We need a survey drone for mapping crews and site inspectors who work where there's no runway: it takes off and lands vertically, and covers the ground in between on a fixed wing. Plan on 150 a year. It should fly a site for an hour and carry 1.5 kg at the camera mount, with a stabilised day and thermal camera and a rangefinder as standard. The camera must look all the way round, and from 15° above the horizon to straight down. The drives run on 44.4 V nominal, like our other aircraft, so that crews can share chargers.

Landing spots are tight, so keep the span under 3.3 m, and take-off mass under 15 kg. Two people carry it in a van, with no piece longer than 1.9 m. Standing on its feet it needs 40 mm clear underneath for stubble. Design for 3 g in turns and gusts, and for landings at twice its weight, even on one foot. It works from 0 to 40 °C, gets left in the sun and will meet drizzle. Somebody standing next to it must be able to cut the propellers by hand without killing the controls.

The airframe, without electronics, batteries and camera, should cost about €3,000, and I don't want to spend more than €20,000 on tooling. We're a short-run plastics and sheet shop. We have no laminating room, so we can't lay up our own composite shells, and there are three fitters who bond and screw things together in jigs.

# The design

**What an hour in the air demands**

Two 22.2 V, 25 Ah packs in series give 44.4 V and 1,110 Wh. They weigh 4.6 kg of an estimated 12.9 kg. That figure includes a camera turret of about 0.7 kg, so the full 1.5 kg payload makes 13.7 kg, or 134 N.

Hover draws about 52 A, so a plain multicopter would empty these packs in 29 minutes. Doubling the packs would bring the aircraft to about 18 kg, over the limit. The hour has to be flown on the wing.

The wing has 0.71 m² without its tips. At a lift coefficient of 1.2 it stalls at √(2 × 134 / (1.225 × 0.71 × 1.2)) = 16 m/s, so I cruise at 20 m/s. With a lift-to-drag ratio of 8 and 60% drive efficiency, that takes 134 × 20 / 8 / 0.6 = 560 W. Holding back 20% of the charge and three minutes of hover leaves about 770 Wh, or 1.4 hours.

**Separate propellers for lifting and cruising**

Tilting rotors would save a motor, but they put a moving joint under every newton of lift. A tail-sitter would land on its tail with the camera in the air. I take four fixed lift rotors and one pusher.

The rotors stand 540 mm out and 505 mm ahead of and behind the main spar, so the centre of gravity belongs on the spar. I estimate it 6 mm behind the spar as equipped and 13 mm ahead with full payload. The pusher sits at the very tail, which leaves the nose to the airspeed probe and camera. Its 406 mm propeller clears the ground by 54 mm.

A tail carried on the booms would tie both wings together and spoil the packing. The tail therefore stands on the fuselage as a T. A ventral fin around the tail leg adds the area that the short upper fin lacks.

**Lift drives and booms**

Hover asks 32 N of each rotor, and 35 N of the front pair with full payload. That is about 0.74 N·m, against 0.8 N·m that the motors are rated to hold for three minutes. Peak thrust is estimated at 52 N each: 208 / 134 = 1.55 times the full weight.

The booms are bought 25 × 23 mm carbon tubes. At the socket's mouth, peak thrust gives 52 × 367 / 435 mm³ = 44 MPa. Each lift controller lies in a window of its boom, in the rotor's wash. One screw from below draws each boom against the crown of its socket. The conical motor mounts are two milled aluminium halves, clamped on a square tenon that keeps the motor upright.

**A wing without laminating**

Moulds for injected skins over a metre long would swallow the tooling budget. Printing the whole wing in nylon would be heavy and slow. I use formed polycarbonate skins, 0.7 mm thick, on laser-cut plywood ribs, with bought carbon tubes for spars. Hollow forming tools suit 150 sets a year. They ask for drafted shapes that part on one plane, so the wing splits at its chord plane and the fuselage at its axis. All ten rib patterns serve both wings.

Ribs up to 200 mm apart would leave the skin free to wrinkle, so carbon stringers run at most 24 mm apart. They keep it flat to about 12 MPa.

At 3 g each wing lifts 202 N, centred about 0.63 m out. The 19.9 × 16 mm joiner then sees 127,000 / 450 mm³ = 282 MPa at the centreline. Carbon tube with mostly lengthwise fibres typically bears some 600 MPa in bending, which the purchase order has to demand.

**Taking it apart for the van**

Each wing slides on the joiner, and a 7.9 mm incidence pin bonded in it enters a sleeve 120 mm further aft. An M4 screw through a latch locks it, and a self-aligning connector mates as it slides home. The wings are about 1.45 m long over their incidence pins, and come off with their booms. The fuselage, from probe to propeller shaft, is 1.68 m.

**Fuselage and legs**

Nine plywood frames and six trays, most of them joined by tabs and slots, make a skeleton, which is wired on the bench and bonded into the lower shell. Two side ribs take the wing's load from the sleeves to the frames. Complex shapes such as boom sockets, tail surfaces and hatch lips are sintered in nylon, which needs no tools.

The legs are 8 × 5 mm carbon tube, and the main pair leans out by 20°. With twice the full weight on one main foot, the tube sees 269 × 54.7 / 42.6 mm³ = 345 MPa at its socket, against the same 600. An aluminium bridge joins the two main sockets, so that their bending moments cancel in it when both feet land. Every leg unscrews from outside.

**Flaps and their servos**

At 25 m/s and full throw an aileron needs roughly 0.3 × 383 Pa × 0.034 m² × 0.057 m = 0.22 N·m. The servo holds at least 0.37 N·m at the hinge, because the 12.5 mm horn gears down its 9 mm arm. The elevator and rudder need less. The elevator's servo sits in the tail cone, since the tailplane is too thin for one, and the rudder's sits in the fin.

The flaps are sintered nylon, which grows about 1.5 mm at an aileron's end in 45 K. They have 2 mm there.

**The camera turret**

Pan and tilt have direct hollow-shaft motors, each with a ball bearing to share the load. A ball 5 mm out of balance needs 0.25 × 9.81 × 0.005 = 0.012 N·m, against 0.05 N·m rated. A slip ring makes the pan endless. Tilt runs from 20° up to 100° down, between stops. Four silicone dampers carry the turret.

**Power and the stop button**

A flush button on each wing tip opens a solid-state switch that feeds all five propeller drives. Its two leads pass through the wing's connector. The autopilot, servos and gimbal hang on fused taps ahead of it and stay live. Power leads run behind the main spar and inside the booms. The airspeed hoses run from the nose probe to a sensor on the first frame.

**Building and servicing**

The skeleton goes into the lower shell, then come nose, tail ring and upper shell, then sleeves, legs, turret, tail and cruise drive. The wings are built separately. Propellers go on last. The packs lift out under a hatch with four screws, and the avionics hatch has six. The turret comes off whole with four more.

**Check against the brief**

- Hour of flight: 1.4 hours estimated; to be tested.
- Payload 1.5 kg: open. The estimated thrust suffices, but 0.8 / 0.74 = 1.08 leaves the front motors little to spare; hover to be tested, and if they run over their rating, larger motors are needed.
- 44.4 V: met.
- Span: met, about 2.98 m over the tips.
- Mass: not shown yet. The estimate is 13.7 kg with full payload, which leaves 1.3 kg for its errors and the sprung feet; to be weighed.
- Longest piece: met, 1.68 m.
- Day camera, thermal camera and rangefinder: all three are in the ball. Stabilisation is open: with pan and tilt only, the aircraft's roll stays in a picture taken straight down. If flight tests show that this spoils the maps, the turret needs a third axis.
- Camera travel: met, endless pan and 20° up to 100° down. The view is missed in part: looking aft, the belly and its scoop hide whatever lies more than about 6° up, and the legs and ventral fin cross the rest. Slightly aft of abeam, the wings hide the view from about 7° up. Is it enough for you that the aircraft turns to bring these parts into view? Hanging the turret lower would take longer legs, which bend more.
- Ground clearance: 44 mm under the ball before the dampers and legs give; to be measured with full payload, as only 4 mm are spare.
- 3 g: the spar tubes hold by calculation. The skin is the weak spot: 30 K of warmth alone presses it by 4.3 MPa, and the flaps' 45 K by 4.3 × 45 / 30 = 6.5. Stringers 34 mm apart would keep it flat to only 6 MPa. At 24 mm they reach about 6 × (34 / 24)² = 12 MPa, which leaves 5.5 for the turn, at the price of 38 strips to bond in each wing. To be load-tested at that heat.
- Landing at twice the weight: missed. The leg tubes hold that load by calculation; the plywood frames that carry the sockets are to be tested. But the legs have little spring, so a fast descent can exceed that load and break one. I set the autopilot to come down the last ten metres at 0.5 m/s, and even then the feet must give 13.7 × 0.5² / 269 = 0.013 m on springs. These have to go under the present legs so that no ground clearance is lost, and every 10 mm of length there adds 269 × 3.4 / 42.6 = 21 MPa at a main socket. The spring, its guide and that longer lever are still to be worked out, and then drop-tested.
- Heat: the ailerons' gaps suffice, but an elevator half grows 1.5 × 375 / 300 = 1.9 mm towards a gap of 2 mm, which has to be widened; the skins are as above; the cooling of the electronics at 40 °C is to be tested.
- Cold: the packs give less at 0 °C. An hour's cruise and three minutes of hover take about 560 + 115 = 675 Wh, to be tested on cold packs.
- Drizzle: to be tested. The top hatches have gaskets, but the belly scoop that cools the cruise controller also takes in spray. That controller, the radio beside it and the elevator's servo, past which the air leaves, are therefore sealed types, and so are the other servos.
- Hand stop: met, and the controls stay live. A button on the fuselage would draw the arm between the running front propellers, whose tips leave 674 mm with the nose in between. So there is one on each winglet, 1,400 mm out, which is 1,400 − 540 − 203 = 657 mm outside the propellers. It is to be pinched between thumb and fingers, as a label beside it must say, because 127 × 97 / 1,293 = 9.5 N straight down would tip the aircraft over.
- Cost: not costed. Formed skins, shared ribs, bought tubes and tool-free nylon parts serve both aims. Before release, the airframe's parts and labour have to be priced against €3,000, and the forming tools and jigs against €20,000.
- No laminated shells: met. The only wet glass is a narrow tape inside each wing's leading edge.
- 150 a year: to be tested. Three fitters have about 3 × 1,700 / 150 = 34 hours for each aircraft, and the many bonded joints cost time.

The model below doesn't have the sprung feet, the wider elevator gaps and the stop buttons' labels yet, and I won't release it without them, nor before the costs are worked out and you have answered on the view aft.

design.py (build123d, millimetres) builds the pieces and their assembly, and ends with product, the parts list, where each made piece names the folder of its shop programs. Its other words: bodies: what moves as one, the first standing still; joins: how the copies of a body hold; joints: a tree, each at 0 in the pose drawn; stops: copies that meet at the end of a range; loops: pins that close a linkage; cables: drawn only; order: each copy with the way it comes from, and how far; show: about six seconds of the product at work; yearly: how many are made in a year; spec: the ratings, loads, sizes and flows of such a product; drives: what moves each axis; tools: tool points with their payload; balances: it walks, flies, swims or balances. Part 1 of 4:

FILE: design.py
"""Fixed-wing VTOL survey drone: four lift rotors on two booms, a pusher behind a T-tail, and a ball gimbal.

x runs along the span toward the left wing, y aft from the main spar, z up from the floor."""

import functools
import math

from build123d import *


CUT, COMMON = Mode.SUBTRACT, Mode.INTERSECT
UP = (Align.CENTER, Align.CENTER, Align.MIN)
SIDES = (1, -1)  # left, right
BOND = 0.12  # glue line
FIT, ROUGH_FIT = 0.1, 0.3  # play in a machined hole, and in a sintered or laser-cut one
LEAD_IN = 0.4  # chamfer on what is pushed into a bore
PLY = 3
TAB, TAB_PLAY = 20, ROUGH_FIT
PLUG_GRIP = 0.04  # by which a plug's nose is larger than its socket
INSERT_D = 4  # hole for an M3 heat-set insert
SHELL = 0.8  # wall of the hollow nylon flying surfaces

# ---- Fuselage. Its axis rises from the nose tip to the cruise motor; the shells part on it.
POD = Pos(0, 0, 216) * Rot(2.3, 0, 0)
POD_ROWS = [  # station, half width, depth below the axis, height above it, fullness
    (-550, 3.5, 3.5, 3.5, 2.0),
    (-510, 27, 19, 24, 2.2),
    (-460, 52, 35, 50, 2.6),
    (-400, 75, 49, 75, 3.1),
    (-330, 92, 58, 95, 3.6),
    (-250, 100, 62, 107, 3.9),
    (-140, 101, 66, 111, 4.0),
    (0, 101, 70, 106, 4.0),
    (130, 98, 70, 98, 3.9),
    (260, 87, 60, 86, 3.5),
    (420, 67, 43, 70, 3.0),
    (600, 52, 34, 56, 2.6),
    (800, 44, 33, 45, 2.4),
    (900, 39, 34, 39, 2.2),
    (975, 35, 35, 35, 2.0),
]
NOSE_TIP, NOSE_SEAM, TAIL_END = POD_ROWS[0][0], POD_ROWS[1][0], POD_ROWS[-1][0]
POD_WALL, SEAM, POD_DRAFT = 1.0, 0.08, math.tan(math.radians(1.5))
HATCHES = {  # side of the axis, front, back, half width, corner radius
    "battery": (1, -354, -82, 69, 14),
    "avionics": (1, -56, 272, 50, 16),
    "tail": (-1, 818, 928, 25, 10),
}
HATCH_GAP, LIP, LIP_WALL, LIP_RIB, HATCH_SCREW_IN = 0.5, 7, 1.8, (2.4, 7.5), 7
BATTERY_SCREW_X, AVIONICS_SCREW_Y = 40, (-22, 124, 248)
GASKET, GASKET_IN, GASKET_GROOVE = (3, 1.5), 1.2, 1  # foam under the top hatches: section, way in from the seam, depth of its groove
NAIL_NOTCH, NAIL_Y = (18, 10), {"battery": -200, "avionics": 60}  # in the shell, at a top hatch's left edge
SEAM_STRIP, NOSE_SPIGOT = (20, 0.4), 10  # the strip laps both shells from inside
GIMBAL_HOLE = 56
VENT_X, VENT_Y, VENT = (-24, 0, 24), 215, (10, 60)  # cooling slots in the belly
SCOOP, SCOOP_WALL = (70, 76, 11), 2.5  # under the slots, open to the front
BUTTON_Y, BUTTON_TURN, BUTTON_D = {"safety": -170}, 15, 12  # on the left side, in reach from the nose
STOP_AT = (1400, 19, 18.3)  # the stop button on each winglet's crown, well outside the propellers; height above the chord plane
AERIAL_Y, AERIAL = 440, (8, 100)  # under the tail cone
PITOT_D, PITOT_OUT, PITOT_LENGTH, STATIC_AT = 4, 70, 100, 25  # the static ports lie ahead of the nose

# Front face of each frame, and underside of each tray
NOSE_FRAME, BAY_FRAME, LEG_FRAME, FRONT_FRAME, REAR_FRAME = -392, -258, -161, -77, 150
CABIN_FRAME, CONE_FRAME, TAIL_FRAME, END_FRAME = 325, 560, 783, 940
GIMBAL_FLOOR_Z, DECK_Z, REAR_TRAY_Z, SHELF_Z, TAIL_TRAY_Z = 157, 189, 205, 212, 270
DECK_TOP = DECK_Z + PLY
BATTERY_TABS, CENTRE_TABS, REAR_TABS, FLOOR_TABS = (-45, 45), (-18, 18), (-35, 35), (-22, 22)
SIDE_RIB_X, SIDE_RIB_Z, SIDE_RIB_TAB_Z = 76, (240, 294), 260
PACK, PACK_Y, PACK_GAP, PACK_PLAY = (60, 205, 84), -206, 0.5, 3  # six cells, 25 Ah, which keeps the aircraft under 13 kg
PACK_LOOP = (54, 20, 22)  # webbing handle on each pack
PACK_SOCKET_Y, PACK_NOSE, PACK_PLUG, POLE_X = 74, (28, 13, 14), (34, 24, 16), 7  # one keyed two-pole plug on each pack's top
PACK_ROOM = (2 * PACK[0] + PACK_GAP + PACK_PLAY, PACK[1] + PACK_PLAY)
PACK_STOP, STOP_RAMP, STOP_PEG, STOP_PEG_AT = (18, 4, 22), (2.8, 10), 4, 12  # leg, wall, height
STRAP_Y, STRAP = (-242, -176), (20, 1.5)
BOARD, BOARD_CORNER, BOARD_Y, BOARD_HOLES, BOARD_T, SPACER_H = (82, 92), 4, 0, (72, 80), 2.0, 8  # it passes through the avionics hatch
BUS_X, BUS_Y = {"right": -24, "cruise": -8, "supply": 8, "left": 24}, {"+": -21, "-": -36}  # M4 screw terminals
TERMINALS = {**{name + pole: (x, y) for name, x in BUS_X.items() for pole, y in BUS_Y.items()},
             "feed": (35, -21), "gimbal": (24, 41), "radio": (0, 41), "avionics": (-24, 41)}
AUTOPILOT, AUTOPILOT_Y, PAD_T = (45, 85, 15), 92, 4
AUTOPILOT_SOCKETS, SOCKET_PITCH, SOCKET_IN = 8, 10, 5.5

# Legs
LEG_D, LEG_BORE, LEG_SPLAY, LEG_TRACK, FOOT_H = 8, 5, 20, 236, 6
LEG_SOCKET, SOCKET_DEPTH, SOCKET_SCREWS = (22, 12, 32), 22, ((-7.5, 6), (7.5, 6), (-7.5, 26), (7.5, 26))
BRIDGE_T, BRIDGE_EDGE = 2, ((36, 159), (50, 151), (76, 157), (70, DECK_Z))  # the plate that ties the main sockets together
LEG_STUD, STUD_OUT = (5, 20), 9  # bonded in each leg, which so unscrews from outside
FOOT_RISE = FOOT_H - LEG_D / 2
MAIN_LEG, TAIL_LEG = 182, 243  # from the foot's centre

# ---- Wing. Its pieces lie about the chord plane.
WING = Pos(0, 0, 271.5)
ROOT_ROW, TIP_ROW = (100, 300, 28.5), (1360, 216, 18.5)  # station, chord, height above the chord plane
WING_BELOW, WING_EDGE, SPAR_AT = 8.5, 0.9, 0.3
WING_SKIN = 0.7
# Stringers at most 24 apart keep the skin flat to about 12 MPa. A full pitch command shears it by 2 MPa, and 45 K of warmth presses it by 6.5.
# Carbon strips on edge, at these shares of the chord, which clear both spars and the boom inserts
STRINGER, STRINGER_AT = (3, 1), (0.13, 0.195, 0.26, 0.34, 0.41, 0.48, 0.55, 0.625, 0.69, 0.765, 0.84)
NOSE_TAPE, TAPE_WIDTH, EDGE_STRIP = (8, 0.3), 25, (24, 7.3, 0.3)  # lap both skins at the leading and the trailing edge
FAIRING_X, ROOT_X, TIP_X = 118, 118.3, TIP_ROW[0]
SPAR_Z, REAR_SPAR_Y = 5.5, 120
SPAR, OUTER_SPAR, JOINER, REAR_SPAR, PIN_D = (22, 20), (19.9, 18), (19.9, 16), (10, 8), 7.9  # carbon tubes
SPAR_END, OUTER_SPAR_X, JOINER_REACH, PIN_REACH = 800, (430.5, 1378), 430, (40, 190)
JOINER_CONE, PIN_CONE = (0.8, 5), (2, 5)  # lead-ins: depth and length
RIB_X = (ROOT_X, 270, 420, 522, 555, 755, 885, 1010, 1190, TIP_X - PLY)  # inner faces
PLUG_Y, PLUG_Z, PLUG, LEAD_HOLE = 52, 8, (40, 13), 16
LATCH_Y, LATCH_Z, LATCH, LATCH_SCREW_X, LATCH_SEAT = -45, 4, (12, 4), 109, 13
WINGLET_ROWS = [  # x, z, cant, leading edge, trailing edge, height above and below the chord
    (1385, 0, 0, -62, 150, 18.2, 8.4),
    (1409, 1.5, 9, -55, 150, 17, 8),
    (1431, 7, 23, -43, 150, 15, 7),
    (1449, 17, 37, -20, 151, 11.5, 5.5),
    (1463, 30, 45, 24, 153, 8, 4),
    (1477, 44, 46, 80, 157, 4.6, 2.4),
    (1490, 57, 46, 140, 161, 1.4, 1),
]
END_GAP, COVE_X = 2, RIB_X[5] + PLY  # a nylon flap grows 1.5 at each end in 45 K
AILERON_Y, AILERON_X, HORN_X, HORN_T, AILERON_HORN = 108, (COVE_X + END_GAP, TIP_X - END_GAP), 1061, 2, 12.5
SHROUD_Y, WEB_Y, HINGE_D, HINGE_REAMED, LUG = AILERON_Y - 5, AILERON_Y - 14, 2, 2.05, 6
LUG_PLAY, LUG_HEAD = 0.5, 9
LUG_X = HORN_X - HORN_T - LUG_PLAY  # the middle hinge stands beside the horn and takes the rod's force
FLAP_END, FLAP_DOWEL, AILERON_DOWELS = 8, (2, 18), (12, 34)  # solid ends and dowels join a flap's halves through the horn
BAY, BAY_CORNER, BAY_SCREWS, BAY_RIM, COVER_T = (76, 62), 5, (67, 53), 6, 1  # the servo's opening under the wing
SERVO_BAY, AILERON_SERVO_Y = (HORN_X, 47), 55

# ---- Booms and lift rotors
BOOM_X, BOOM_Z, BOOM, ROTOR_Y = 540, 263, (25, 23), 505
SOCKET_D, SOCKET_HALF, SOCKET_Y, BOOM_ENDS = 29, 15, (-138, 200), (-22, 85)
BOOM_SCREW_IN, BOOM_INSERT_Z, BOOM_PLUG = 30, (8, 14), (38, 1, 6.4)  # the plug in a boom's root: length, wall, post round the screw
BOOM_SCREW_Y = (BOOM_ENDS[0] - BOOM_SCREW_IN, BOOM_ENDS[1] + BOOM_SCREW_IN)  # each screw draws its boom up against the socket's crown
SOCKET_NOTCH = (-66, 150)  # the upper skin runs over the boom socket between these
MOUNT_H, MOUNT_R, MOUNT_TAPER, MOUNT_SLIT, MOUNT_RISE = 14.5, 19, 14, 0.4, 6  # of each half; radius at the slit, which lies above the boom's axis
TENON, TENON_CORNER, TENON_Y = (12, 8), 3, (-10, 23.5)  # square and bore; its ends, from the motor's axis toward the boom
BOOM_COLLAR, BOOM_SPIGOT, SPIGOT_BORE = 4, 30, (19, 22)
BOOM_KEY, BOOM_KEY_IN, KEY_SEAT = (3, 8), 3, 3.03  # a dowel in the boom end lies in a notch of the tube, in line with the screw
CLAMP_SCREWS, CLAMP_SEAT, CLAMP_TAP = ((-10.5, 0), (10.5, 0)), 10.5, (7.5, 10)  # thread and drill depth
MOUNT_BORE = 11  # clears the motor's shaft
# Each lift controller lies in a window of its boom, with its fins in the rotor's wash
LIFT_ESC, ESC_AT, ESC_FINS, ESC_TIES, TIE = (19, 58, 20.5), 97, (8, 11), (-12, 24), (3.6, 1)
ESC_FLOOR = -math.sqrt((BOOM[1] / 2) ** 2 - (LIFT_ESC[0] / 2) ** 2)
MOTOR_PLUG, MOTOR_PLUG_Y, MOTOR_PLUG_Z, MOTOR_OUTLET = (14, 9, 15), -22.5, 9.5, (12, 28, 4.4)
LIFT_PCD, LIFT_MOTOR, LIFT_SHAFT, LIFT_SEAT, LIFT_HUB = 25, (50, 2.5, 25), 5, 26.5, (18, 6)
LIFT_WASHER, CRUISE_WASHER = (10, 5.3, 1), (16, 8.4, 1.6)
DRIVE_PINS, DRIVE_PIN_D = 12, 2.5
LIFT_BLADE = [(7, 13, 3, 5), (28, 17, 16, 4), (55, 32, 19, 3.6), (85, 38, 16, 3.2), (120, 34, 11.5, 2.6),
              (155, 26, 8.5, 2), (185, 16, 7, 1.4), (203, 5, 6, 0.8)]  # radius, chord, pitch angle, thickness
ROTORS = {  # side, end, hand seen from above, parked angle from the boom
    "front left": (1, -1, -1, 13), "front right": (-1, -1, 1, -16), "rear left": (1, 1, 1, 6), "rear right": (-1, 1, -1, -10)}

# ---- Cruise drive
FIREWALL_T, FIREWALL_PCD, TAIL_RING = 3, 59, (15, 50)  # ring: length, bore
CRUISE_PCD, CRUISE_MOTOR, CRUISE_SHAFT, CRUISE_SEAT, CRUISE_HUB = 30, (50, 7, 44), 8, 47, (24, 12)
CRUISE_BLADE = [(9, 18, 12, 9), (35, 25, 32, 7), (70, 36, 29, 5.5), (105, 37, 21, 4.2), (140, 27, 15, 3),
                (175, 16, 12, 2), (203, 8, 10, 1.2)]
CRUISE_PARKED = 36

# ---- Tail
TAILPLANE = Pos(0, 0, 389)
TAIL_ROOT, TAIL_TIP, TAIL_EDGE = (0, 795, 150, 6), (378, 825, 110, 4.4), 0.5  # station, leading edge, chord, half thickness
TAIL_TIP_ROWS = [(392, 0, 0, 827, 935, 4.2, 4.2), (405, 1, 16, 831, 935, 3.8, 3.8),
                 (415, 7, 46, 843, 935, 2.8, 2.8), (422, 17, 56, 868, 935, 1.5, 1.5)]
ELEVATOR_Y, ELEVATOR_HORN, ELEVATOR_DOWELS = 905, (-11, -7), (9, 21)
ELEVATOR_LUGS = {12: LUG_PLAY, 205: 1.5}  # station and side play: the inner lugs locate the elevator, the outer ones let it grow
TAIL_SPAR, TAIL_SPAR_Y, TAIL_WEB, TAIL_RIBS, TAIL_SCREWS = (6, 4), 853, 10, (130, 255), (4.6, (834, 872))
FIN_ROOT, FIN_TOP = (280, 655, 310, 12.5), (382.5, 800, 160, 11)
POST_Y, POST_Z, TAIL_SEAT = 818, (262, 385.5), 3.5
RUDDER_Y, RUDDER_Z, RUDDER_HORN, RUDDER_HORN_T = 912, (299, 371.5), 12, 2.5
FIN_BAY, FIN_SEAT_X, FIN_BAY_SCREWS = (826, 890, 303, 346), 7, ((831, 330), (885, 308))
RUDDER_SERVO_AT, ELEVATOR_SERVO_Y, FIN_LEAD_Y = (850, 336), 905, 840
# The ventral fin fairs the tail leg and brings the fins' volume to 0.02
VENTRAL_ROOT, VENTRAL_TIP, VENTRAL_WEBS, VENTRAL_TAB = (230, 660, 252, 7.5), (45, 745, 160, 7), (720, 840), (9, 24, 2)
VENTRAL_DRAIN_D, VENTRAL_DRAINS, VENTRAL_WEB_FOOT = 4, (765, 830, 870), 125  # rain runs out below, and under the front web

# ---- Servos and rods
SERVO, SERVO_AXIS, SERVO_LUGS, LUG_T, ARM = (30, 10, 26), 7, ((-26, -16), (10, -16)), 1.5, 9
BALL_D, BALL_W, EYE_D, EYE_W, EYE_REACH, EYE_THREAD = 4.4, 3.4, 5.6, 2.4, 12, 7

# ---- Gimbal
GIMBAL = Pos(0, -320, 0)
PAN = GIMBAL * Rot(0, 0, 7)
TILT_Z, TILT_POSE = 88, 10
BALL = PAN * Pos(0, 0, TILT_Z) * Rot(TILT_POSE, 0, 0)
BALL_R, BALL_HALF, BALL_WALL, BALL_SEAM, BALL_PLAY = 44, 32, 2, 19, 1
YOKE_R, YOKE_WAIST, YOKE_TOP, ARCH = 47, 91, 137, (113, 128)
CHEEK_X = BALL_HALF + BALL_PLAY
WINDOWS = {"day": (45, 4, -25), "thermal": (27, -20, 26), "range": (25, 22, 33)}  # diameter, bearing, elevation
GLASS_T, LAMP_Z = 2, 132.5
COLLAR, FLANGE, HOUSING = (76, 137.6), (92, 141, 143), (50, 41, 172)  # outside, (bore), heights
PAN_BEARING, TILT_BEARING = (25, 37, 7), (12, 21, 5)  # 6805, 6801
PAN_MOTOR, PAN_BORE, PAN_STATOR_PCD, PAN_ROTOR_PCD = (40, 4, 18), 13, 25, 19
TILT_MOTOR, TILT_BORE, TILT_STATOR_PCD, TILT_ROTOR_PCD = (28, 3.5, 15), 5, 18, 12
HUB_FLANGE, HUB_Z, HUB_BORE, HOUSING_PCD = 28.6, YOKE_TOP - 0.5, 6.1, 45.5
DAMPER, DAMPER_SQUARE, GIMBAL_PLATE, PLATE_BORE, SLIP_EARS, SLIP_FLANGE = (10, 15), 50, (62, 3), 38, 26, 2.6
PAN_CAP = (53, 3)  # carries the pan motor and the slip ring, so that the turret comes off whole
PLATE_BUSH, PLATE_BUSH_AT = (6, 4.4, 4), (0, 15)  # for the pan motor's leads
SLIP_LENGTH = 26
SLIP_END = HOUSING[2] + PAN_CAP[1] - SLIP_LENGTH
TILT_RANGE, STOP_PIN, STOP_RADIUS, STOP_ANGLE = (-20, 100), (4, 2.8), 18, 220  # a peg on the yoke's arm runs in a groove of the ball
AXLE_SHANK, AXLE_SHOULDER = (10, 6), (14, 1.5)
ARM_SCREWS, ARM_SEAT, ARM_KEY = ((-24, 124), (-13, 131), (13, 131), (24, 124)), 35.5, (10, 6, 3, 129)
SENSOR_Y, SENSOR_T, BALL_SCREWS, BALL_SEAT = 17, 1.5, ((-26, -17), (26, -17), (26, 15)), 21.5
SENSORS = {"day": (1, -16, 16), "thermal": (-13.5, 17, 14), "range": (13.5, 24, 9)}  # x, z, distance of the two screws


# ======== Plain helpers

def block(x0, x1, y0, y1, z0, z1):
    """A box between two corners."""
    return Solid.make_box(abs(x1 - x0), abs(y1 - y0), abs(z1 - z0), Plane((min(x0, x1), min(y0, y1), min(z0, z1))))


def rod(a, b, d, end=None):
    """A cylinder from a to b, or a cone if its end has another diameter."""
    way = Vector(b) - Vector(a)
    base = Plane(a, z_dir=way)
    return Solid.make_cone(d / 2, end / 2, way.length, base) if end else Solid.make_cylinder(d / 2, way.length, base)


def seat(at, out):
    """The place of a screw whose head bears at a point and looks along out."""
    return Plane(at, z_dir=out).location


def point(place, *at):
    return (place * Pos(*at)).position


def way_of(place, *way):
    return point(place, *way) - place.position


def on_circle(d, start=45, count=4):
    return [(d / 2 * math.cos(a), d / 2 * math.sin(a)) for a in (math.radians(start + 360 * k / count) for k in range(count))]


def corners(w, h):
    return [(i * w / 2, j * h / 2) for i in (-1, 1) for j in (-1, 1)]


def between(first, last, at):
    """The row at a station between two rows that begin with their stations."""
    return [a + (b - a) * (at - first[0]) / (last[0] - first[0]) for a, b in zip(first[1:], last[1:])]


def faired(rows, at):
    """The row at a station, on smooth curves that never overshoot the rows."""
    rates = [[(q - p) / (b[0] - a[0]) for p, q in zip(a[1:], b[1:])] for a, b in zip(rows, rows[1:])]
    slopes = [rates[0], *([2 * p * q / (p + q) if p * q > 0 else 0 for p, q in zip(a, b)] for a, b in zip(rates, rates[1:])), rates[-1]]
    k = sum(row[0] <= at for row in rows[1:-1])
    step = rows[k + 1][0] - rows[k][0]
    t = (at - rows[k][0]) / step
    return [(1 + 2 * t) * (1 - t) ** 2 * a + t * (1 - t) ** 2 * step * p + t * t * (3 - 2 * t) * b + t * t * (t - 1) * step * q
            for a, b, p, q in zip(rows[k][1:], rows[k + 1][1:], slopes[k], slopes[k + 1])]


def turned(outline):
    """A round piece from its half section: radius and height of each corner."""
    with BuildPart() as piece:
        with BuildSketch(Plane.XZ):
            Polygon(*outline, align=None)
        revolve()
    return piece.part


def radii(rows):
    return [(d / 2, z) for d, z in rows]


def mirrored(piece):
    with BuildPart() as other:
        add(piece)
        mirror(about=Plane.YZ, mode=Mode.REPLACE)
    return other.part


# ======== The fuselage's outer form

def pod_point(y, turn):
    half, below, above, full = faired(POD_ROWS, y)
    c, s = math.cos(math.radians(turn)), math.sin(math.radians(turn))
    reach = (abs(c) ** full + abs(s) ** full) ** (-1 / full)
    z = (above if s > 0 else below) * reach * s
    return Vector((half - POD_DRAFT * abs(z)) * reach * c, y, z)


def pod_normal(y, turn):
    along = pod_point(y + 0.1, turn) - pod_point(y - 0.1, turn)
    return along.cross(pod_point(y, turn + 0.01) - pod_point(y, turn - 0.01)).normalized()


@functools.cache
def pod_edge(y, inset, side):
    """The upper or lower half of a section, inset square to the skin."""
    points = []
    for k in range(15):
        turn = side * 180 * k / 14
        normal = pod_normal(y, turn)
        across = Vector(normal.X, 0, normal.Z if 0 < k < 14 else 0)
        points.append(pod_point(y, turn) - across * (inset / across.dot(across)))
    rise, lean = Vector(0, 0, points[1].Z), Vector(-POD_DRAFT * abs(points[1].Z), 0, 0)
    return Edge.make_spline(points, [lean + rise, lean - rise], parameters=list(range(15)), scale=False)


def skirted(edge, down, last_flare=POD_DRAFT):
    """An open edge closed by a flared skirt, which runs on past the parting."""
    a, b = edge @ 0, edge @ 1
    out = (b - a).normalized() * down.length
    return Wire([edge, *Wire.make_polygon([b, b + down + out * last_flare, a + down - out * POD_DRAFT, a], False).edges()])


def pod_loft(stations, inset):
    return Solid.make_loft([Wire([pod_edge(y, inset, 1), pod_edge(y, inset, -1)]) for y in stations])


POD_STATIONS = [NOSE_SEAM - 5 + (TAIL_END - NOSE_SEAM + 10) * k / 30 for k in range(31)]
POD_ROOM = POD_WALL + BOND


@functools.cache
def pod_body(inset):
    return pod_loft(POD_STATIONS, inset)


@functools.cache
def pod_half(inset, side):
    return Solid.make_loft([skirted(pod_edge(y, inset, side), Vector(0, 0, -side * (10 + inset))) for y in POD_STATIONS])


def pod_turn(x, y, side):
    """The angle round a section at which the upper or lower skin passes x."""
    low, high = 0, 180
    for _ in range(30):
        middle = (low + high) / 2
        low, high = (middle, high) if pod_point(y, side * middle).X > x else (low, middle)
    return side * round(middle, 2)


def pod_seat(y, turn, inset=0.0):
    """A place on the skin, looking out; a turn of 90 is the crown, -90 the keel."""
    normal = pod_normal(y, turn)
    return Plane(pod_point(y, turn) - normal * inset, x_dir=Vector(0, 1, 0).cross(normal), z_dir=normal).location


def upright(y):
    """The place of a frame whose front face stands at y."""
    return Plane.XZ.offset(-y - PLY).location


def frame_outline(y):
    """The room inside the shells at the smaller face of a frame."""
    sheet = Face.make_rect(400, 400, Plane((0, y if y < 0 else y + PLY, 230), z_dir=(0, -1, 0)))
    cut = (POD * pod_body(POD_ROOM)).intersect(sheet).faces()[0]
    return Plane.XZ.offset(-sheet.center().Y).to_local_coords(cut)


def strip_notches(outline, y):
    """Room for the seam strips in a frame's outline."""
    z, half = point(POD, 0, y, 0).Z, SEAM_STRIP[0] / 2 + 0.6
    reach = min(outline.intersect(Edge.make_line((0, z + up), (150, z + up))).edges()[0].length for up in (-half, half)) - SEAM_STRIP[1] - 0.4
    with BuildSketch() as notches:
        with Locations([(s * (reach + 5), z) for s in SIDES]):
            Rectangle(10, 2 * half)
    return notches.sketch


# ======== Aerofoils. A row is leading edge, chord, height above and below the chord, half thickness of the trailing edge.

def foil_point(row, t, side, inset=0.0):
    """A point at t squared of the chord. The wing's section is close to Clark Y; equal heights give a symmetric one."""
    front, chord, above, below, edge = row

    def at(t):
        u = t * t
        height = below / (0.233 + 0.53 * u) if side < 0 and below != above else above * (2.42 + 0.5 * u)
        return Vector(front + chord * u, side * (t * (1 - u) * height + edge * u))

    way = (at(t + 1e-4) - at(t - 1e-4)).normalized()
    return at(t) + Vector(way.Y, -way.X) * (side * inset)


def foil_t(row, y):
    return math.sqrt((y - row[0]) / row[1])


def foil_height(row, y, side, inset=0.0):
    return foil_point(row, foil_t(row, y), side, inset).Y


def foil_edge(row, side, inset, first, last):
    return Edge.make_spline([foil_point(row, first + (last - first) * k / 16, side, inset) for k in range(17)], parameters=list(range(17)))


def foil_wire(row, inset=0.0, back=None, hinge=None):
    """A closed section, cut square at back; with a hinge, only what lies behind it, with a round nose."""
    first, last = foil_t(row, hinge) if hinge else 0, foil_t(row, back) if back else 1
    top, bottom = (foil_edge(row, side, inset, first, last) for side in (1, -1))
    edges = [top, Edge.make_line(top @ 1, bottom @ 1), bottom]
    if hinge:
        a, b = bottom @ 0, top @ 0
        edges.append(Edge.make_three_point_arc(a, (a + b) / 2 - Vector((b - a).length / 2, 0), b))
    return Wire(edges)


def along_span(x):
    return Plane.YZ.offset(x)


def up_fin(z):
    return Plane((0, 0, z), x_dir=(0, 1, 0), z_dir=(0, 0, 1))


def wing_row(x):
    chord, above = between(ROOT_ROW, TIP_ROW, x)
    return -SPAR_AT * chord, chord, above, WING_BELOW, WING_EDGE


def tail_row(x):
    front, chord, half = between(TAIL_ROOT, TAIL_TIP, x)
    return front, chord, half, half, TAIL_EDGE


def fin_row(z):
    front, chord, half = between(FIN_ROOT, FIN_TOP, z)
    return front, chord, half, half, TAIL_EDGE


def trailing(row):
    return row[0] + row[1]


def set_back(row, by):
    """A section with its nose further aft: inside a swept surface it keeps the nose's wall thick."""
    return row[0] + by, row[1] - by, *row[2:]


def foil_body(row_at, a, b, inset=0.0, back=None, hinge=None, short=0.0, plane_at=along_span):
    """A straight-tapered surface between two stations; short ends it so far before the trailing edge."""
    ends = [(at, row_at(at)) for at in (a, b)]
    return Solid.make_loft([plane_at(at) * foil_wire(row, inset, back or trailing(row) - short, hinge) for at, row in ends], True)


def upturned(root_x, root_row, rows, inset=0.0, short=0.0, part=(0, 1)):
    """A tip that sweeps back and curls up from a root section; part is the share of it, from the root."""
    front, chord, above, below, edge = root_row
    steps = [(k / len(rows), *row) for k, row in enumerate([(root_x, 0, 0, front, front + chord, above, below), *rows])]
    wires = []
    for k in range(15):
        x, z, cant, front, back, above, below = faired(steps, part[0] + (part[1] - part[0]) * k / 14)
        plane = Plane((x, 0, z), x_dir=(0, 1, 0), z_dir=(math.cos(math.radians(cant)), 0, math.sin(math.radians(cant))))
        wires.append(plane * foil_wire(set_back((front, back - front, above, below, edge), 1.5 * inset), inset, back - short))
    return Solid.make_loft(wires)


def wing_half(side, inset, a, b):
    """The upper or lower half of the wing, run on past the parting and the trailing edge."""
    down = Vector(0, -side * (10 + inset))
    return Solid.make_loft([along_span(x) * skirted(foil_edge(wing_row(x), side, inset, 0, 1.03), down, 1) for x in (a, b)], True)


def bay_place(x, y):
    """The flat of the wing's underside round an opening, with z into the wing."""
    front, back = (Vector(x, at, foil_height(wing_row(abs(x)), at, -1)) for at in (y - BAY[1] / 2, y + BAY[1] / 2))
    return Plane((front + back) / 2, x_dir=(1, 0, 0), z_dir=Vector(1, 0, 0).cross(back - front)).location


def aileron_hinge(x):
    """A point of the hinge line, which lies midway between the skins."""
    ends = [(at, sum(foil_height(wing_row(at), AILERON_Y, side) for side in (1, -1)) / 2) for at in AILERON_X]
    return Vector(x, AILERON_Y, *between(*ends, abs(x)))


# ======== Fuselage pieces

def hatch_outline(name, grow):
    side, front, back, half, corner = HATCHES[name]
    with BuildSketch() as outline:
        with Locations((0, (front + back) / 2)):
            RectangleRounded(2 * (half + grow), back - front + 2 * grow, corner + grow)
    return outline.sketch


def hatch_seats(name, inset=0.0):
    side, front, back, half, _ = HATCHES[name]
    ends = (front + HATCH_SCREW_IN, back - HATCH_SCREW_IN)
    across, along = {"battery": (BATTERY_SCREW_X, ends), "avionics": (half - HATCH_SCREW_IN, AVIONICS_SCREW_Y), "tail": (0, ends)}[name]
    return [pod_seat(y, pod_turn(x, y, side), inset) for y in along for x in sorted({across, -across})]


def nail_notch(name, grow=0.0):
    with BuildSketch() as notch:
        with Locations((HATCHES[name][3], NAIL_Y[name])):
            SlotOverall(NAIL_NOTCH[0] + 2 * grow, NAIL_NOTCH[1] + 2 * grow, rotation=90)
    return notch.sketch


def gasket_outline(name, play=0.0):
    with BuildSketch() as ring:
        add(hatch_outline(name, play - GASKET_IN))
        add(hatch_outline(name, -GASKET_IN - GASKET[0] - play), mode=CUT)
    return ring.sketch


def in_pod(*at):
    """A point of the aircraft in the fuselage's own axes."""
    return point(POD.inverse(), *at)


def shell_windows(side):
    """What the router cuts out of a shell, seen along the pull."""
    with BuildSketch() as windows:
        for name, hatch in HATCHES.items():
            if hatch[0] == side:
                add(hatch_outline(name, 0))
        if side > 0:
            add([nail_notch(name) for name in NAIL_Y])
        else:
            with Locations((0, in_pod(0, GIMBAL.position.Y, FLANGE[2]).Y)):
                Circle(GIMBAL_HOLE / 2)
            with Locations([(x, VENT_Y) for x in VENT_X]):
                SlotOverall(VENT[1], VENT[0], rotation=90)
    return windows.sketch


def leg_places():
    """The centre of each foot, with z up the leg: left, right, tail."""
    half = LEG_SOCKET[1] / 2
    main = [Pos(s * LEG_TRACK / 2, LEG_FRAME + PLY + BRIDGE_T + half, LEG_D / 2) * Rot(0, -s * LEG_SPLAY, 0) for s in SIDES]
    return [*main, Pos(0, TAIL_FRAME - half, LEG_D / 2)]


def socket_places():
    return [leg * Pos(0, 0, length - SOCKET_DEPTH) for leg, length in zip(leg_places(), (MAIN_LEG, MAIN_LEG, TAIL_LEG))]


def shell_holes(side):
    """Holes drilled in a jig, from outside: mouth, end and diameter, in the fuselage's own axes."""
    z = WING.position.Z
    if side > 0:
        tubes = ((0, SPAR_Z, SPAR[0] + 0.3), (REAR_SPAR_Y, SPAR_Z, REAR_SPAR[0] + 0.3), (PLUG_Y, PLUG_Z, LEAD_HOLE))
        holes = [(in_pod(s * 102, y, z + up), in_pod(s * 80, y, z + up), d) for s in SIDES for y, up, d in tubes]
        fin = ((POST_Y, 0, LEG_D + 0.3), (FIN_LEAD_Y, 0, 8), (ELEVATOR_SERVO_Y - 8, 2, 12))
        holes += [(point(at, 0, 0, 1), point(at, 0, 0, -4), BUTTON_D + 0.3) for at in (pod_seat(y, BUTTON_TURN) for y in BUTTON_Y.values())]
        return holes + [(in_pod(x, y, 296), in_pod(x, y, 282), d) for y, x, d in fin]
    legs = [(in_pod(*point(place, 0, 0, -16)), in_pod(*point(place, 0, 0, 2)), LEG_D + 1) for place in socket_places()]
    aerial = pod_seat(AERIAL_Y, -90)
    return legs + [(point(aerial, 0, 0, 1), point(aerial, 0, 0, -6), AERIAL[0] + 0.3)]


def pod_shell(side):
    with BuildPart() as shell:
        add(pod_half(0, side))
        add(pod_half(POD_WALL, side), mode=CUT)
        add(block(-150, 150, NOSE_SEAM, TAIL_END, side * SEAM, side * 150), mode=COMMON)
        extrude(shell_windows(side), 150, dir=(0, 0, side), mode=CUT)
        add([rod(*hole) for hole in shell_holes(side)], mode=CUT)
    return shell.part


def make_upper_shell():
    return pod_shell(1)


def make_lower_shell():
    return pod_shell(-1)


def make_left_seam_strip():
    """Bonded into the frames' notches; it stands out of the lower shell and lines the upper one up."""
    width, thick = SEAM_STRIP
    with BuildPart() as strip:
        add(block(0, 150, NOSE_SEAM + NOSE_SPIGOT + 2, TAIL_END - TAIL_RING[0] - 2, -width / 2, width / 2))
        add(pod_body(POD_ROOM), mode=COMMON)
        add(pod_body(POD_ROOM + thick), mode=CUT)
    return strip.part


def make_air_scoop():
    """Rams air through the belly's slots, over the cruise controller and the radio; it leaves by the firewall."""
    width, length, depth = SCOOP
    front, back = VENT_Y - length / 2, VENT_Y + length / 2
    mouth, end = (pod_point(y, -90).Z for y in (front, back))
    with BuildPart() as scoop:
        with BuildSketch(Plane.YZ):
            Polygon((front, mouth + 5), (front, mouth - depth), (front + length / 3, mouth - depth + 2), (back, end - 1.6), (back, end + 5), align=None)
        extrude(amount=width / 2, both=True)
        with BuildSketch(Plane.YZ):
            Polygon((front - 1, mouth + 9), (front - 1, mouth - depth + 1), (front + length / 3, mouth - depth + 3), (back - 6, end - 1.6), (back - 6, end + 9), align=None)
        extrude(amount=width / 2 - SCOOP_WALL, both=True, mode=CUT)
        add(pod_half(-BOND, -1), mode=CUT)
    return scoop.part


def hatch(name):
    side = HATCHES[name][0]
    with BuildPart() as lid:
        extrude(hatch_outline(name, -HATCH_GAP), 150, dir=(0, 0, side))
        add(pod_half(0, side), mode=COMMON)
        add(pod_half(POD_WALL, side), mode=CUT)
        add([rod(point(at, 0, 0, 1), point(at, 0, 0, -3), 3.4) for at in hatch_seats(name)], mode=CUT)
    return lid.part


def under_skin(side, depth):
    return Pos(0, 0, -side * depth) * pod_half(POD_ROOM, side)


def hatch_lip(name):
    """The ledge that is bonded under an opening, with a rib round its inner edge and an insert for each screw."""
    side = HATCHES[name][0]
    seats = hatch_seats(name, POD_ROOM)
    with BuildSketch() as ring:
        add(hatch_outline(name, LIP))
        if side > 0:
            add(nail_notch(name, 5))
        add(hatch_outline(name, -LIP), mode=CUT)
        with Locations([(at.position.X, at.position.Y) for at in seats]):
            Circle(LIP - 0.5)
    with BuildPart() as under_ledge:
        add(pod_half(POD_ROOM + LIP_WALL, side))
        extrude(hatch_outline(name, LIP_RIB[0] - LIP), 150, dir=(0, 0, side), mode=CUT)
    with BuildPart() as lip:
        extrude(ring.sketch, 150, dir=(0, 0, side))
        add(pod_half(POD_ROOM, side), mode=COMMON)
        add([under_ledge.part, under_skin(side, LIP_RIB[1])], mode=CUT)
        if side > 0:
            with BuildPart(mode=CUT):  # the gasket's groove, and room for a nail under the hatch's edge
                with BuildSketch():
                    add(nail_notch(name))
                    add(hatch_outline(name, -GASKET_IN), mode=CUT)
                    add(gasket_outline(name, 0.2))
                extrude(amount=150)
                add(under_skin(side, GASKET_GROOVE), mode=CUT)
        add([rod(point(at, 0, 0, -1.3), point(at, 0, 0, -6), 8) for at in seats])
        add([rod(point(at, 0, 0, 1), point(at, 0, 0, -7), INSERT_D) for at in seats], mode=CUT)
    return lip.part


def make_gasket(name):
    """Foam tape in a lip's groove, at its free thickness; the hatch squeezes it by a third."""
    with BuildPart() as gasket:
        extrude(gasket_outline(name), 150)
        add(under_skin(1, GASKET_GROOVE - GASKET[1]), mode=COMMON)
        add(under_skin(1, GASKET_GROOVE), mode=CUT)
    return gasket.part


def make_battery_hatch():
    return hatch("battery")


def make_avionics_hatch():
    return hatch("avionics")


def make_tail_hatch():
    return hatch("tail")


def make_battery_lip():
    return hatch_lip("battery")


def make_avionics_lip():
    return hatch_lip("avionics")


def make_tail_lip():
    return hatch_lip("tail")


def make_nose_cone():
    length = NOSE_SEAM - NOSE_TIP
    with BuildPart() as cone:
        add(pod_loft([NOSE_TIP + (length - BOND) * k / 4 for k in range(5)], 0))
        add(pod_loft([NOSE_SEAM - 1, NOSE_SEAM + NOSE_SPIGOT / 2, NOSE_SEAM + NOSE_SPIGOT], POD_ROOM + 0.1))  # spigot inside the shells
        add(pod_loft([NOSE_TIP + 20, NOSE_TIP + 32, NOSE_SEAM + 4, NOSE_SEAM + NOSE_SPIGOT + 2], 2.8), mode=CUT)
        add(rod((0, NOSE_TIP - 1, 0), (0, NOSE_SEAM, 0), PITOT_D + ROUGH_FIT), mode=CUT)
    return cone.part


CRUISE = POD * Plane((0, TAIL_END + SEAM, 0), x_dir=(1, 0, 0), z_dir=(0, 1, 0)).location


def make_tail_ring():
    """Closes the two shells at the tail and takes the firewall's screws."""
    length, bore = TAIL_RING
    with BuildPart() as ring:
        add(pod_loft([TAIL_END - length, TAIL_END - length / 2, TAIL_END + SEAM], POD_ROOM + 0.05))
        with BuildSketch(Plane.XZ.offset(-TAIL_END - SEAM)):
            Circle(bore / 2)
            with Locations(on_circle(FIREWALL_PCD)):
                Circle(2)
        extrude(amount=length + 1, mode=CUT)
    return ring.part


def make_firewall():
    with BuildPart() as plate:
        with BuildSketch():
            Circle(POD_ROWS[-1][1])
            Circle(6, mode=CUT)
            with Locations(on_circle(FIREWALL_PCD)):
                Circle(1.7, mode=CUT)
            with Locations(on_circle(CRUISE_PCD)):
                Circle(2.25, mode=CUT)
            with PolarLocations(20, 4):  # cooling air out, and the motor's leads
                SlotOverall(16, 9, rotation=90, mode=CUT)
        extrude(amount=FIREWALL_T)
    return plate.part


def frame(y, windows=(), tabs=(), uprights=(), holes=()):
    """windows: x, bottom, top, width, radius; tabs: the trays' (places, underside); uprights: height of the side ribs' tabs."""
    outline = frame_outline(y)
    with BuildPart() as plate:
        with BuildSketch():
            add(outline)
            add(strip_notches(outline, y), mode=CUT)
            for x, bottom, top, width, radius in windows:
                with Locations((x, (bottom + top) / 2)):
                    RectangleRounded(width, top - bottom, radius, mode=CUT)
            for places, z in tabs:
                with Locations([(x, z + PLY / 2) for x in places]):
                    Rectangle(TAB + TAB_PLAY, PLY + TAB_PLAY, mode=CUT)
            for z in uprights:
                with Locations([(s * (SIDE_RIB_X + PLY / 2), z) for s in SIDES]):
                    Rectangle(PLY + TAB_PLAY, TAB + TAB_PLAY, mode=CUT)
            for x, z, d in holes:
                with Locations((x, z)):
                    Circle(d / 2, mode=CUT)
        extrude(amount=PLY)
    return plate.part


def socket_screws(k):
    """x and z of the screws of one leg socket."""
    return [(p.X, p.Z) for p in (point(socket_places()[k], x, 0, z) for x, z in SOCKET_SCREWS)]


def make_nose_frame():
    tabs = [(FLOOR_TABS, GIMBAL_FLOOR_Z), (BATTERY_TABS, DECK_Z), (CENTRE_TABS, SHELF_Z)]
    return frame(NOSE_FRAME, [(0, 168, 182, 80, 6), (0, 219, 250, 54, 6)], tabs, holes=[(0, 202, 11)])


def make_bay_frame():
    return frame(BAY_FRAME, [(0, DECK_Z, 400, 260, 1), (0, 167, 181, 130, 6)], [(FLOOR_TABS, GIMBAL_FLOOR_Z)])


def make_leg_frame():
    screws = [(x, z, 3.4) for k in (0, 1) for x, z in socket_screws(k)]
    return frame(LEG_FRAME, [(0, DECK_Z, 400, 260, 1), (0, 158, 179, 60, 8)], holes=screws)


def make_leg_bridge():
    """Screwed to both main sockets: their landing moments cancel in it, and the frame takes only the weight."""
    with BuildPart() as bridge:
        with BuildSketch() as outline:
            Polygon(*BRIDGE_EDGE, *((-x, z) for x, z in reversed(BRIDGE_EDGE)), align=None)
            fillet(outline.vertices(), 4)
            with Locations(*socket_screws(0), *socket_screws(1)):
                Circle(1.6, mode=CUT)
        extrude(amount=BRIDGE_T)
    return bridge.part


def make_front_frame():
    return frame(FRONT_FRAME, [(0, 201, 302, 134, 22), (0, 157, 180, 120, 10)], [(BATTERY_TABS + CENTRE_TABS, DECK_Z)], [SIDE_RIB_TAB_Z])


def make_rear_frame():
    windows = [(0, 217, 400, 130, 15), (0, 296, 400, 260, 1), (0, 163, 181, 90, 8)]
    return frame(REAR_FRAME, windows, [(CENTRE_TABS, DECK_Z), (REAR_TABS, REAR_TRAY_Z)], [SIDE_RIB_TAB_Z])


def make_cabin_frame():
    return frame(CABIN_FRAME, [(0, 216, 286, 110, 24), (0, 187, 198, 60, 5)], [(REAR_TABS, REAR_TRAY_Z)])


def make_cone_frame():
    return frame(CONE_FRAME, [(0, 217, 281, 76, 28)])


def make_tail_frame():
    windows = [(s * 24, 234, 266, 16, 7) for s in SIDES]
    return frame(TAIL_FRAME, windows, [((0,), TAIL_TRAY_Z)], holes=[(x, z, 3.4) for x, z in socket_screws(2)])


def make_end_frame():
    return frame(END_FRAME, [(0, 230, 264, 46, 16)], [((0,), TAIL_TRAY_Z)])


def tray(front, back, half, front_tabs, back_tabs, windows=(), holes=()):
    """A level plate between two frames, with tabs through them. windows: x, y, width, length, radius."""
    with BuildPart() as plate:
        with BuildSketch():
            with Locations((0, (front + back) / 2)):
                Rectangle(2 * half, back - front)
            with Locations([(x, front) for x in front_tabs] + [(x, back) for x in back_tabs]):
                Rectangle(TAB, 2 * PLY)
            for x, y, width, length, radius in windows:
                with Locations((x, y)):
                    RectangleRounded(width, length, radius, mode=CUT)
            for x, y, d in holes:
                with Locations((x, y)):
                    Circle(d / 2, mode=CUT)
        extrude(amount=PLY)
    return plate.part


def make_gimbal_floor():
    y = GIMBAL.position.Y
    holes = [(0, y, GIMBAL_HOLE), *((dx, y + dy, 3.4) for dx, dy in corners(DAMPER_SQUARE, DAMPER_SQUARE))]
    return tray(NOSE_FRAME + PLY, BAY_FRAME, 46, FLOOR_TABS, FLOOR_TABS, holes=holes)


PACK_STOPS = [Pos(x, PACK_Y + y, DECK_TOP) * Rot(0, 0, turn) for (x, y), turn in zip(corners(*PACK_ROOM), (180, 90, 270, 0))]
STOP_PEGS = [(-STOP_PEG_AT, PACK_STOP[1] / 2), (PACK_STOP[1] / 2, -STOP_PEG_AT)]


def make_battery_tray():
    strap_x = PACK[0] + (PACK_GAP + STRAP[1]) / 2
    slots = [(s * strap_x, y, 4, STRAP[0] + 3, 1) for s in SIDES for y in STRAP_Y]
    windows = [(0, GIMBAL.position.Y, 80, 80, 10), *((s * 27, -209, 36, 36, 8) for s in SIDES), (0, -120, 70, 50, 10)]
    pegs = [(p.X, p.Y, STOP_PEG + FIT) for at in PACK_STOPS for p in (point(at, *peg) for peg in STOP_PEGS)]
    return tray(NOSE_FRAME + PLY, FRONT_FRAME, 70, BATTERY_TABS, BATTERY_TABS, slots + windows, pegs)


def make_centre_tray():
    windows = [(0, BOARD_Y, 56, 70, 12), (50, 95, 30, 70, 10)]
    return tray(FRONT_FRAME + PLY, REAR_FRAME, 74, CENTRE_TABS, CENTRE_TABS, windows, [(x, BOARD_Y + y, 3.4) for x, y in corners(*BOARD_HOLES)])


def make_rear_tray():
    windows = [(0, 180, 80, 28, 10), (28, 228, 34, 40, 8)]
    return tray(REAR_FRAME + PLY, CABIN_FRAME, 55, REAR_TABS, REAR_TABS, windows)


def make_compass_shelf():
    """In the nose, far from the heavy leads and the radio."""
    return tray(NOSE_FRAME - 64, NOSE_FRAME, 31, (), CENTRE_TABS)


def make_tail_tray():
    lugs = [(p.X, p.Y, 2.4) for p in (point(servo_places()["elevator"], x, 0, z) for x, z in SERVO_LUGS)]
    windows = [(3, ELEVATOR_SERVO_Y - 8, 10, 20, 4), (0, FIN_LEAD_Y + 6, 20, 30, 6)]
    return tray(TAIL_FRAME + PLY, END_FRAME, 24, (0,), (0,), windows, [(0, POST_Y, LEG_D + ROUGH_FIT), *lugs])


def make_pack_stop():
    """One of four ramped corners that locate the batteries; two pegs hold it in the tray."""
    (leg, wall, high), (slope, ramp) = PACK_STOP, STOP_RAMP
    with BuildPart() as corner:
        add(block(-leg, wall, -leg, wall, 0, high))
        add(block(-leg, 0, -leg, 0, 0, high), mode=CUT)
        chamfer([edge for edge in corner.edges().group_by(Axis.Z)[-1] if 0 in (round(edge.center().X), round(edge.center().Y))], slope, ramp,
                reference=corner.faces().sort_by(Axis.Z)[-1])
        add([rod((x, y, -PLY), (x, y, 0), STOP_PEG - 0.2) for x, y in STOP_PEGS])
    return corner.part


def make_side_rib():
    """Takes the wing's load from the two sleeves to the frames."""
    front, back, (bottom, top), z = FRONT_FRAME + PLY, REAR_FRAME, SIDE_RIB_Z, WING.position.Z
    with BuildPart() as plate:
        with BuildSketch():
            with Locations(((front + back) / 2, (bottom + top) / 2)):
                Rectangle(back - front, top - bottom)
            with Locations((front, SIDE_RIB_TAB_Z), (back, SIDE_RIB_TAB_Z)):
                Rectangle(2 * PLY, TAB)
            for y, d in ((0, SPAR[0]), (REAR_SPAR_Y, REAR_SPAR[0])):
                with Locations((y, z + SPAR_Z)):
                    Circle((d + ROUGH_FIT) / 2, mode=CUT)
            with Locations((PLUG_Y + 10, z - 1)):
                RectangleRounded(64, 32, 12, mode=CUT)
            with Locations((LATCH_Y, z - 4)):
                RectangleRounded(32, 28, 12, mode=CUT)
        extrude(amount=PLY)
    return plate.part


def make_leg_socket():
    width, thick, length = LEG_SOCKET
    with BuildPart() as socket:
        Box(width, thick, length, align=UP)
        add(rod((0, 0, 0), (0, 0, SOCKET_DEPTH), LEG_D + FIT), mode=CUT)
        Cylinder(LEG_STUD[0] / 2, length, align=UP, mode=CUT)
        chamfer(socket.edges().filter_by(GeomType.CIRCLE).sort_by(Axis.Z)[0], LEAD_IN)
        with BuildSketch(Plane.XZ):
            with Locations(*SOCKET_SCREWS):
                Circle(1.5)
        extrude(amount=thick, both=True, mode=CUT)
    return socket.part

@functools.cache
def make_left_fairing():
    """The wing's stub on the fuselage: holds the sleeves, the socket and the latch screw."""
    with BuildPart() as room:
        add(foil_body(wing_row, 70, FAIRING_X - 2, 1.5, short=30))
        for y, d in ((0, SPAR[0] + 4), (REAR_SPAR_Y, REAR_SPAR[0] + 4)):
            add(block(60, FAIRING_X, y - d / 2, y + d / 2, -20, 40), mode=CUT)
        add(block(60, FAIRING_X, LATCH_Y - 9, LATCH_Y + 9, -20, 40), mode=CUT)
    with BuildPart() as fairing:
        add(foil_body(wing_row, 80, FAIRING_X))
        add(room.part, mode=CUT)
        add(WING.inverse() * POD * pod_half(-BOND, 1), mode=CUT)
        with BuildSketch(along_span(FAIRING_X)):
            for y, d in ((0, SPAR[0]), (REAR_SPAR_Y, REAR_SPAR[0])):
                with Locations((y, SPAR_Z)):
                    Circle((d + ROUGH_FIT) / 2)
            with Locations((PLUG_Y, PLUG_Z)):
                Rectangle(PLUG[0] + ROUGH_FIT, PLUG[1] + ROUGH_FIT)
        extrude(amount=-40, mode=CUT)
        add(block(LATCH_SCREW_X - 8, FAIRING_X, LATCH_Y - LATCH[0] / 2 - 0.2, LATCH_Y + LATCH[0] / 2 + 0.2, LATCH_Z - 0.3, LATCH_Z + LATCH[1]), mode=CUT)
        add([rod((LATCH_SCREW_X, LATCH_Y, 0), (LATCH_SCREW_X, LATCH_Y, 40), 4.4), rod((LATCH_SCREW_X, LATCH_Y, LATCH_SEAT), (LATCH_SCREW_X, LATCH_Y, 40), 8)], mode=CUT)
    return fairing.part


def make_right_fairing():
    return mirrored(make_left_fairing())


# ======== Wing pieces

SKINS = {  # side of the chord plane, root, tip
    "upper": (1, ROOT_X, TIP_X),
    "inner": (-1, ROOT_X, BOOM_X - SOCKET_HALF - BOND),
    "outer": (-1, BOOM_X + SOCKET_HALF + BOND, TIP_X),
}


def skin_edge(name):
    """The trimmed back edge of a left skin, from root to tip."""
    _, root, tip = SKINS[name]
    edge = lambda x: (x, trailing(wing_row(x)))
    a, b, cove = BOOM_X - SOCKET_HALF - BOND, BOOM_X + SOCKET_HALF + BOND, COVE_X
    notch = [edge(a), (a, SOCKET_NOTCH[1]), (b, SOCKET_NOTCH[1]), edge(b)] if name == "upper" else []
    end = [edge(tip)] if name == "inner" else [edge(cove), (cove, SHROUD_Y), (tip, SHROUD_Y)]
    return [edge(root), *notch, *end]


def skin_window(name):
    """The notch for the boom socket, or the opening for the servo's cover."""
    with BuildSketch() as window:
        if name == "upper":
            with Locations((BOOM_X, SOCKET_NOTCH[0] - 20)):
                Rectangle(2 * (SOCKET_HALF + BOND), 40)
        else:
            with Locations(SERVO_BAY):
                RectangleRounded(BAY[0] + 0.6, BAY[1] + 0.6, BAY_CORNER + 0.3)
    return window.sketch


@functools.cache
def wing_skin(name):
    side, root, tip = SKINS[name]
    with BuildSketch(Plane.XY.offset(side * SEAM)) as plan:
        Polygon(*reversed([(root, -100), *skin_edge(name), (tip, -100)]), align=None)
        if name != "inner":
            add(skin_window(name), mode=CUT)
    with BuildPart() as skin:
        add(wing_half(side, 0, root - 5, tip + 5))
        add(wing_half(side, WING_SKIN, root - 10, tip + 10), mode=CUT)
        extrude(plan.sketch, 40, dir=(0, 0, side), mode=COMMON)
    return skin.part


def make_left_upper_skin():
    return wing_skin("upper")


def make_left_inner_skin():
    return wing_skin("inner")


def make_left_outer_skin():
    return wing_skin("outer")


def make_right_upper_skin():
    return mirrored(wing_skin("upper"))


def make_right_inner_skin():
    return mirrored(wing_skin("inner"))


def make_right_outer_skin():
    return mirrored(wing_skin("outer"))


WING_ROOM = WING_SKIN + BOND


AILERON_RIB = RIB_X.index(COVE_X - PLY)
RIB_PIN = (AILERON_Y, aileron_hinge(COVE_X - PLY / 2).Z)
WING_PARTS = {"inner": (ROOT_X, BOOM_X - SOCKET_HALF), "outer": (BOOM_X + SOCKET_HALF, TIP_X)}
EDGE_STRIPS = {"Inner edge strip": WING_PARTS["inner"], "Outer edge strip": (WING_PARTS["outer"][0], COVE_X)}
STRINGERS = {  # skin, shares of the chord, root, tip
    "Upper stringer": (1, STRINGER_AT[:8], ROOT_X, TIP_X),
    "Upper rear stringer": (1, STRINGER_AT[8:], ROOT_X, COVE_X),
    "Inner stringer": (-1, STRINGER_AT, *WING_PARTS["inner"]),
    "Outer stringer": (-1, STRINGER_AT[:3], *WING_PARTS["outer"]),
    "Middle stringer": (-1, STRINGER_AT[3:8], WING_PARTS["outer"][0], HORN_X - BAY[0] / 2 - BAY_RIM),
    "Tip stringer": (-1, STRINGER_AT[3:8], HORN_X + BAY[0] / 2 + BAY_RIM, TIP_X),
    "Outer rear stringer": (-1, STRINGER_AT[8:], *EDGE_STRIPS["Outer edge strip"]),
}


def strip_length(root, tip):
    return math.floor(tip - root - 1.5)


def stringer_point(x, share, side, depth=0.0):
    return foil_point(wing_row(x), math.sqrt(share), side, WING_ROOM + depth)


def stringer_notch(x, share, side):
    """In the section at x: from a stringer's inner edge out through the skin."""
    a, b = (stringer_point(x, share, side, depth) for depth in (STRINGER[0] + 0.15, -2))
    with BuildSketch() as notch:
        with Locations(Plane((a + b) / 2, x_dir=b - a, z_dir=(0, 0, 1))):
            Rectangle((b - a).length, STRINGER[1] + TAB_PLAY)
    return notch.sketch


def strip_place(hand, root, tip, edge, inside):
    """Along the span through the points edge(x), with x toward inside(x)."""
    at = lambda line, x: Vector(hand * x, line(x).X, line(x).Y)
    along, across = (at(edge, tip) - at(edge, root)).normalized(), at(inside, (root + tip) / 2) - at(edge, (root + tip) / 2)
    return WING * Plane(at(edge, root + 1.2), x_dir=across - along * along.dot(across), z_dir=along).location


def stringer_places(name, hand):
    side, shares, root, tip = STRINGERS[name]
    return [strip_place(hand, root, tip, lambda x: stringer_point(x, share, side), lambda x: stringer_point(x, share, side, 1)) for share in shares]


def edge_strip_place(name, hand):
    def middle(ahead):
        return lambda x: sum((foil_point(wing_row(x), foil_t(wing_row(x), trailing(wing_row(x)) - ahead), side, WING_ROOM) for side in (1, -1)), Vector()) / 2
    return strip_place(hand, *EDGE_STRIPS[name], middle(1), middle(1 + EDGE_STRIP[0]))


def make_stringer(name):
    with BuildPart() as strip:
        Box(*STRINGER, strip_length(*STRINGERS[name][2:]), align=(Align.MIN, Align.CENTER, Align.MIN))
    return strip.part


def make_edge_strip(name):
    width, thick, thin = EDGE_STRIP
    with BuildPart() as strip:
        with BuildSketch():
            Polygon((0, -thin / 2), (width, -thick / 2), (width, thick / 2), (0, thin / 2), align=None)
        extrude(amount=strip_length(*EDGE_STRIPS[name]))
    return strip.part


@functools.cache
def make_nose_tape(part):
    """Laid wet into the left wing's leading edge, over the seam of its skins."""
    (root, tip), (reach, thick) = WING_PARTS[part], NOSE_TAPE
    root, tip = root + 0.5, tip - 0.5
    with BuildPart() as tape:
        with BuildSketch():
            Polygon((root, -100), (tip, -100), *((x, wing_row(x)[0] + reach) for x in (tip, root)), align=None)
        extrude(amount=20, both=True)
        add(foil_body(wing_row, root - 2, tip + 2, WING_ROOM, short=6), mode=COMMON)
        add(foil_body(wing_row, root - 4, tip + 4, WING_ROOM + thick, short=6), mode=CUT)
    return tape.part


def rib(k):
    """Rib k from the root; both wings share it. It ends at the nose tape, and at the edge strip or the aileron's web."""
    x = RIB_X[k]
    row, short = wing_row(x + PLY), k > AILERON_RIB
    back = WEB_Y if short else trailing(row) - EDGE_STRIP[0] - 1.3
    with BuildPart() as plate:
        with BuildSketch():
            add(Face(foil_wire(row, WING_ROOM, back - 0.15)))
            with Locations((row[0], 0)):
                Rectangle(2 * (NOSE_TAPE[0] + 0.3), 40, mode=CUT)
            add([stringer_notch(x + PLY / 2, share, side) for side, shares, root, tip in STRINGERS.values() if root <= x < tip for share in shares], mode=CUT)
            with Locations((0, SPAR_Z)):
                Circle(((SPAR if x < SPAR_END else OUTER_SPAR)[0] + ROUGH_FIT) / 2, mode=CUT)
            if k == 0:
                with Locations((PLUG_Y, PLUG_Z)):
                    Rectangle(PLUG[0] + ROUGH_FIT, PLUG[1] + ROUGH_FIT, mode=CUT)
                with Locations((LATCH_Y, LATCH_Z + LATCH[1] / 2)):
                    Rectangle(LATCH[0] + TAB_PLAY, LATCH[1] + TAB_PLAY, mode=CUT)
            else:  # lightening holes, which also pass the leads
                for front, rear in ((row[0] * 0.7, -17), (18, 76)):
                    top = min(foil_height(row, y, 1, 6.5) for y in (front + 4, rear - 4))
                    bottom = max(foil_height(row, y, -1, 6.5) for y in (front + 4, rear - 4))
                    with Locations(((front + rear) / 2, (top + bottom) / 2)):
                        SlotOverall(rear - front, round(top - bottom), mode=CUT)
            if x < BOOM_X:
                with Locations((REAR_SPAR_Y, SPAR_Z)):
                    Circle((REAR_SPAR[0] + ROUGH_FIT) / 2, mode=CUT)
            if k == AILERON_RIB:
                with Locations(RIB_PIN):
                    Circle((HINGE_D + FIT) / 2, mode=CUT)
        extrude(amount=PLY)
    return plate.part


def make_root_rib():
    return rib(0)


def make_inner_rib():
    return rib(1)


def make_bay_rib():
    return rib(2)


def make_inner_boom_rib():
    return rib(3)


def make_outer_boom_rib():
    return rib(4)


def make_aileron_rib():
    return rib(5)


def make_middle_rib():
    return rib(6)


def make_servo_rib():
    return rib(7)


def make_outer_rib():
    return rib(8)


def make_tip_rib():
    return rib(9)


def make_aileron_web():
    """The rear spar in front of the aileron."""
    stations = (COVE_X, sum(AILERON_X) / 2, TIP_X)
    top, bottom = ([(x, foil_height(wing_row(x), WEB_Y + PLY, side, WING_ROOM)) for x in stations] for side in (1, -1))
    with BuildPart() as web:
        with BuildSketch():
            Polygon(*bottom, *reversed(top), align=None)
            with Locations((LUG_X, LUG_PIN[1])):
                Rectangle(HORN_T + TAB_PLAY, LUG + TAB_PLAY, mode=CUT)
        extrude(amount=PLY)
    return web.part


LUG_PIN = (AILERON_Y, aileron_hinge(LUG_X).Z)


def make_hinge_lug():
    """The aileron's middle hinge: a tongue bonded through the web, with a head in front of it that stands between the skins."""
    row = wing_row(LUG_X + HORN_T / 2)
    top, bottom = ([(y, foil_height(row, y, side, WING_ROOM)) for y in (WEB_Y - LUG_HEAD, WEB_Y)] for side in (1, -1))
    with BuildPart() as lug:
        with BuildSketch():
            Polygon(*bottom, *reversed(top), align=None)
            SlotCenterPoint(((WEB_Y - 1 + LUG_PIN[0]) / 2, LUG_PIN[1]), LUG_PIN, LUG)
            with Locations(LUG_PIN):
                Circle(HINGE_REAMED / 2, mode=CUT)
        extrude(amount=HORN_T)
    return lug.part
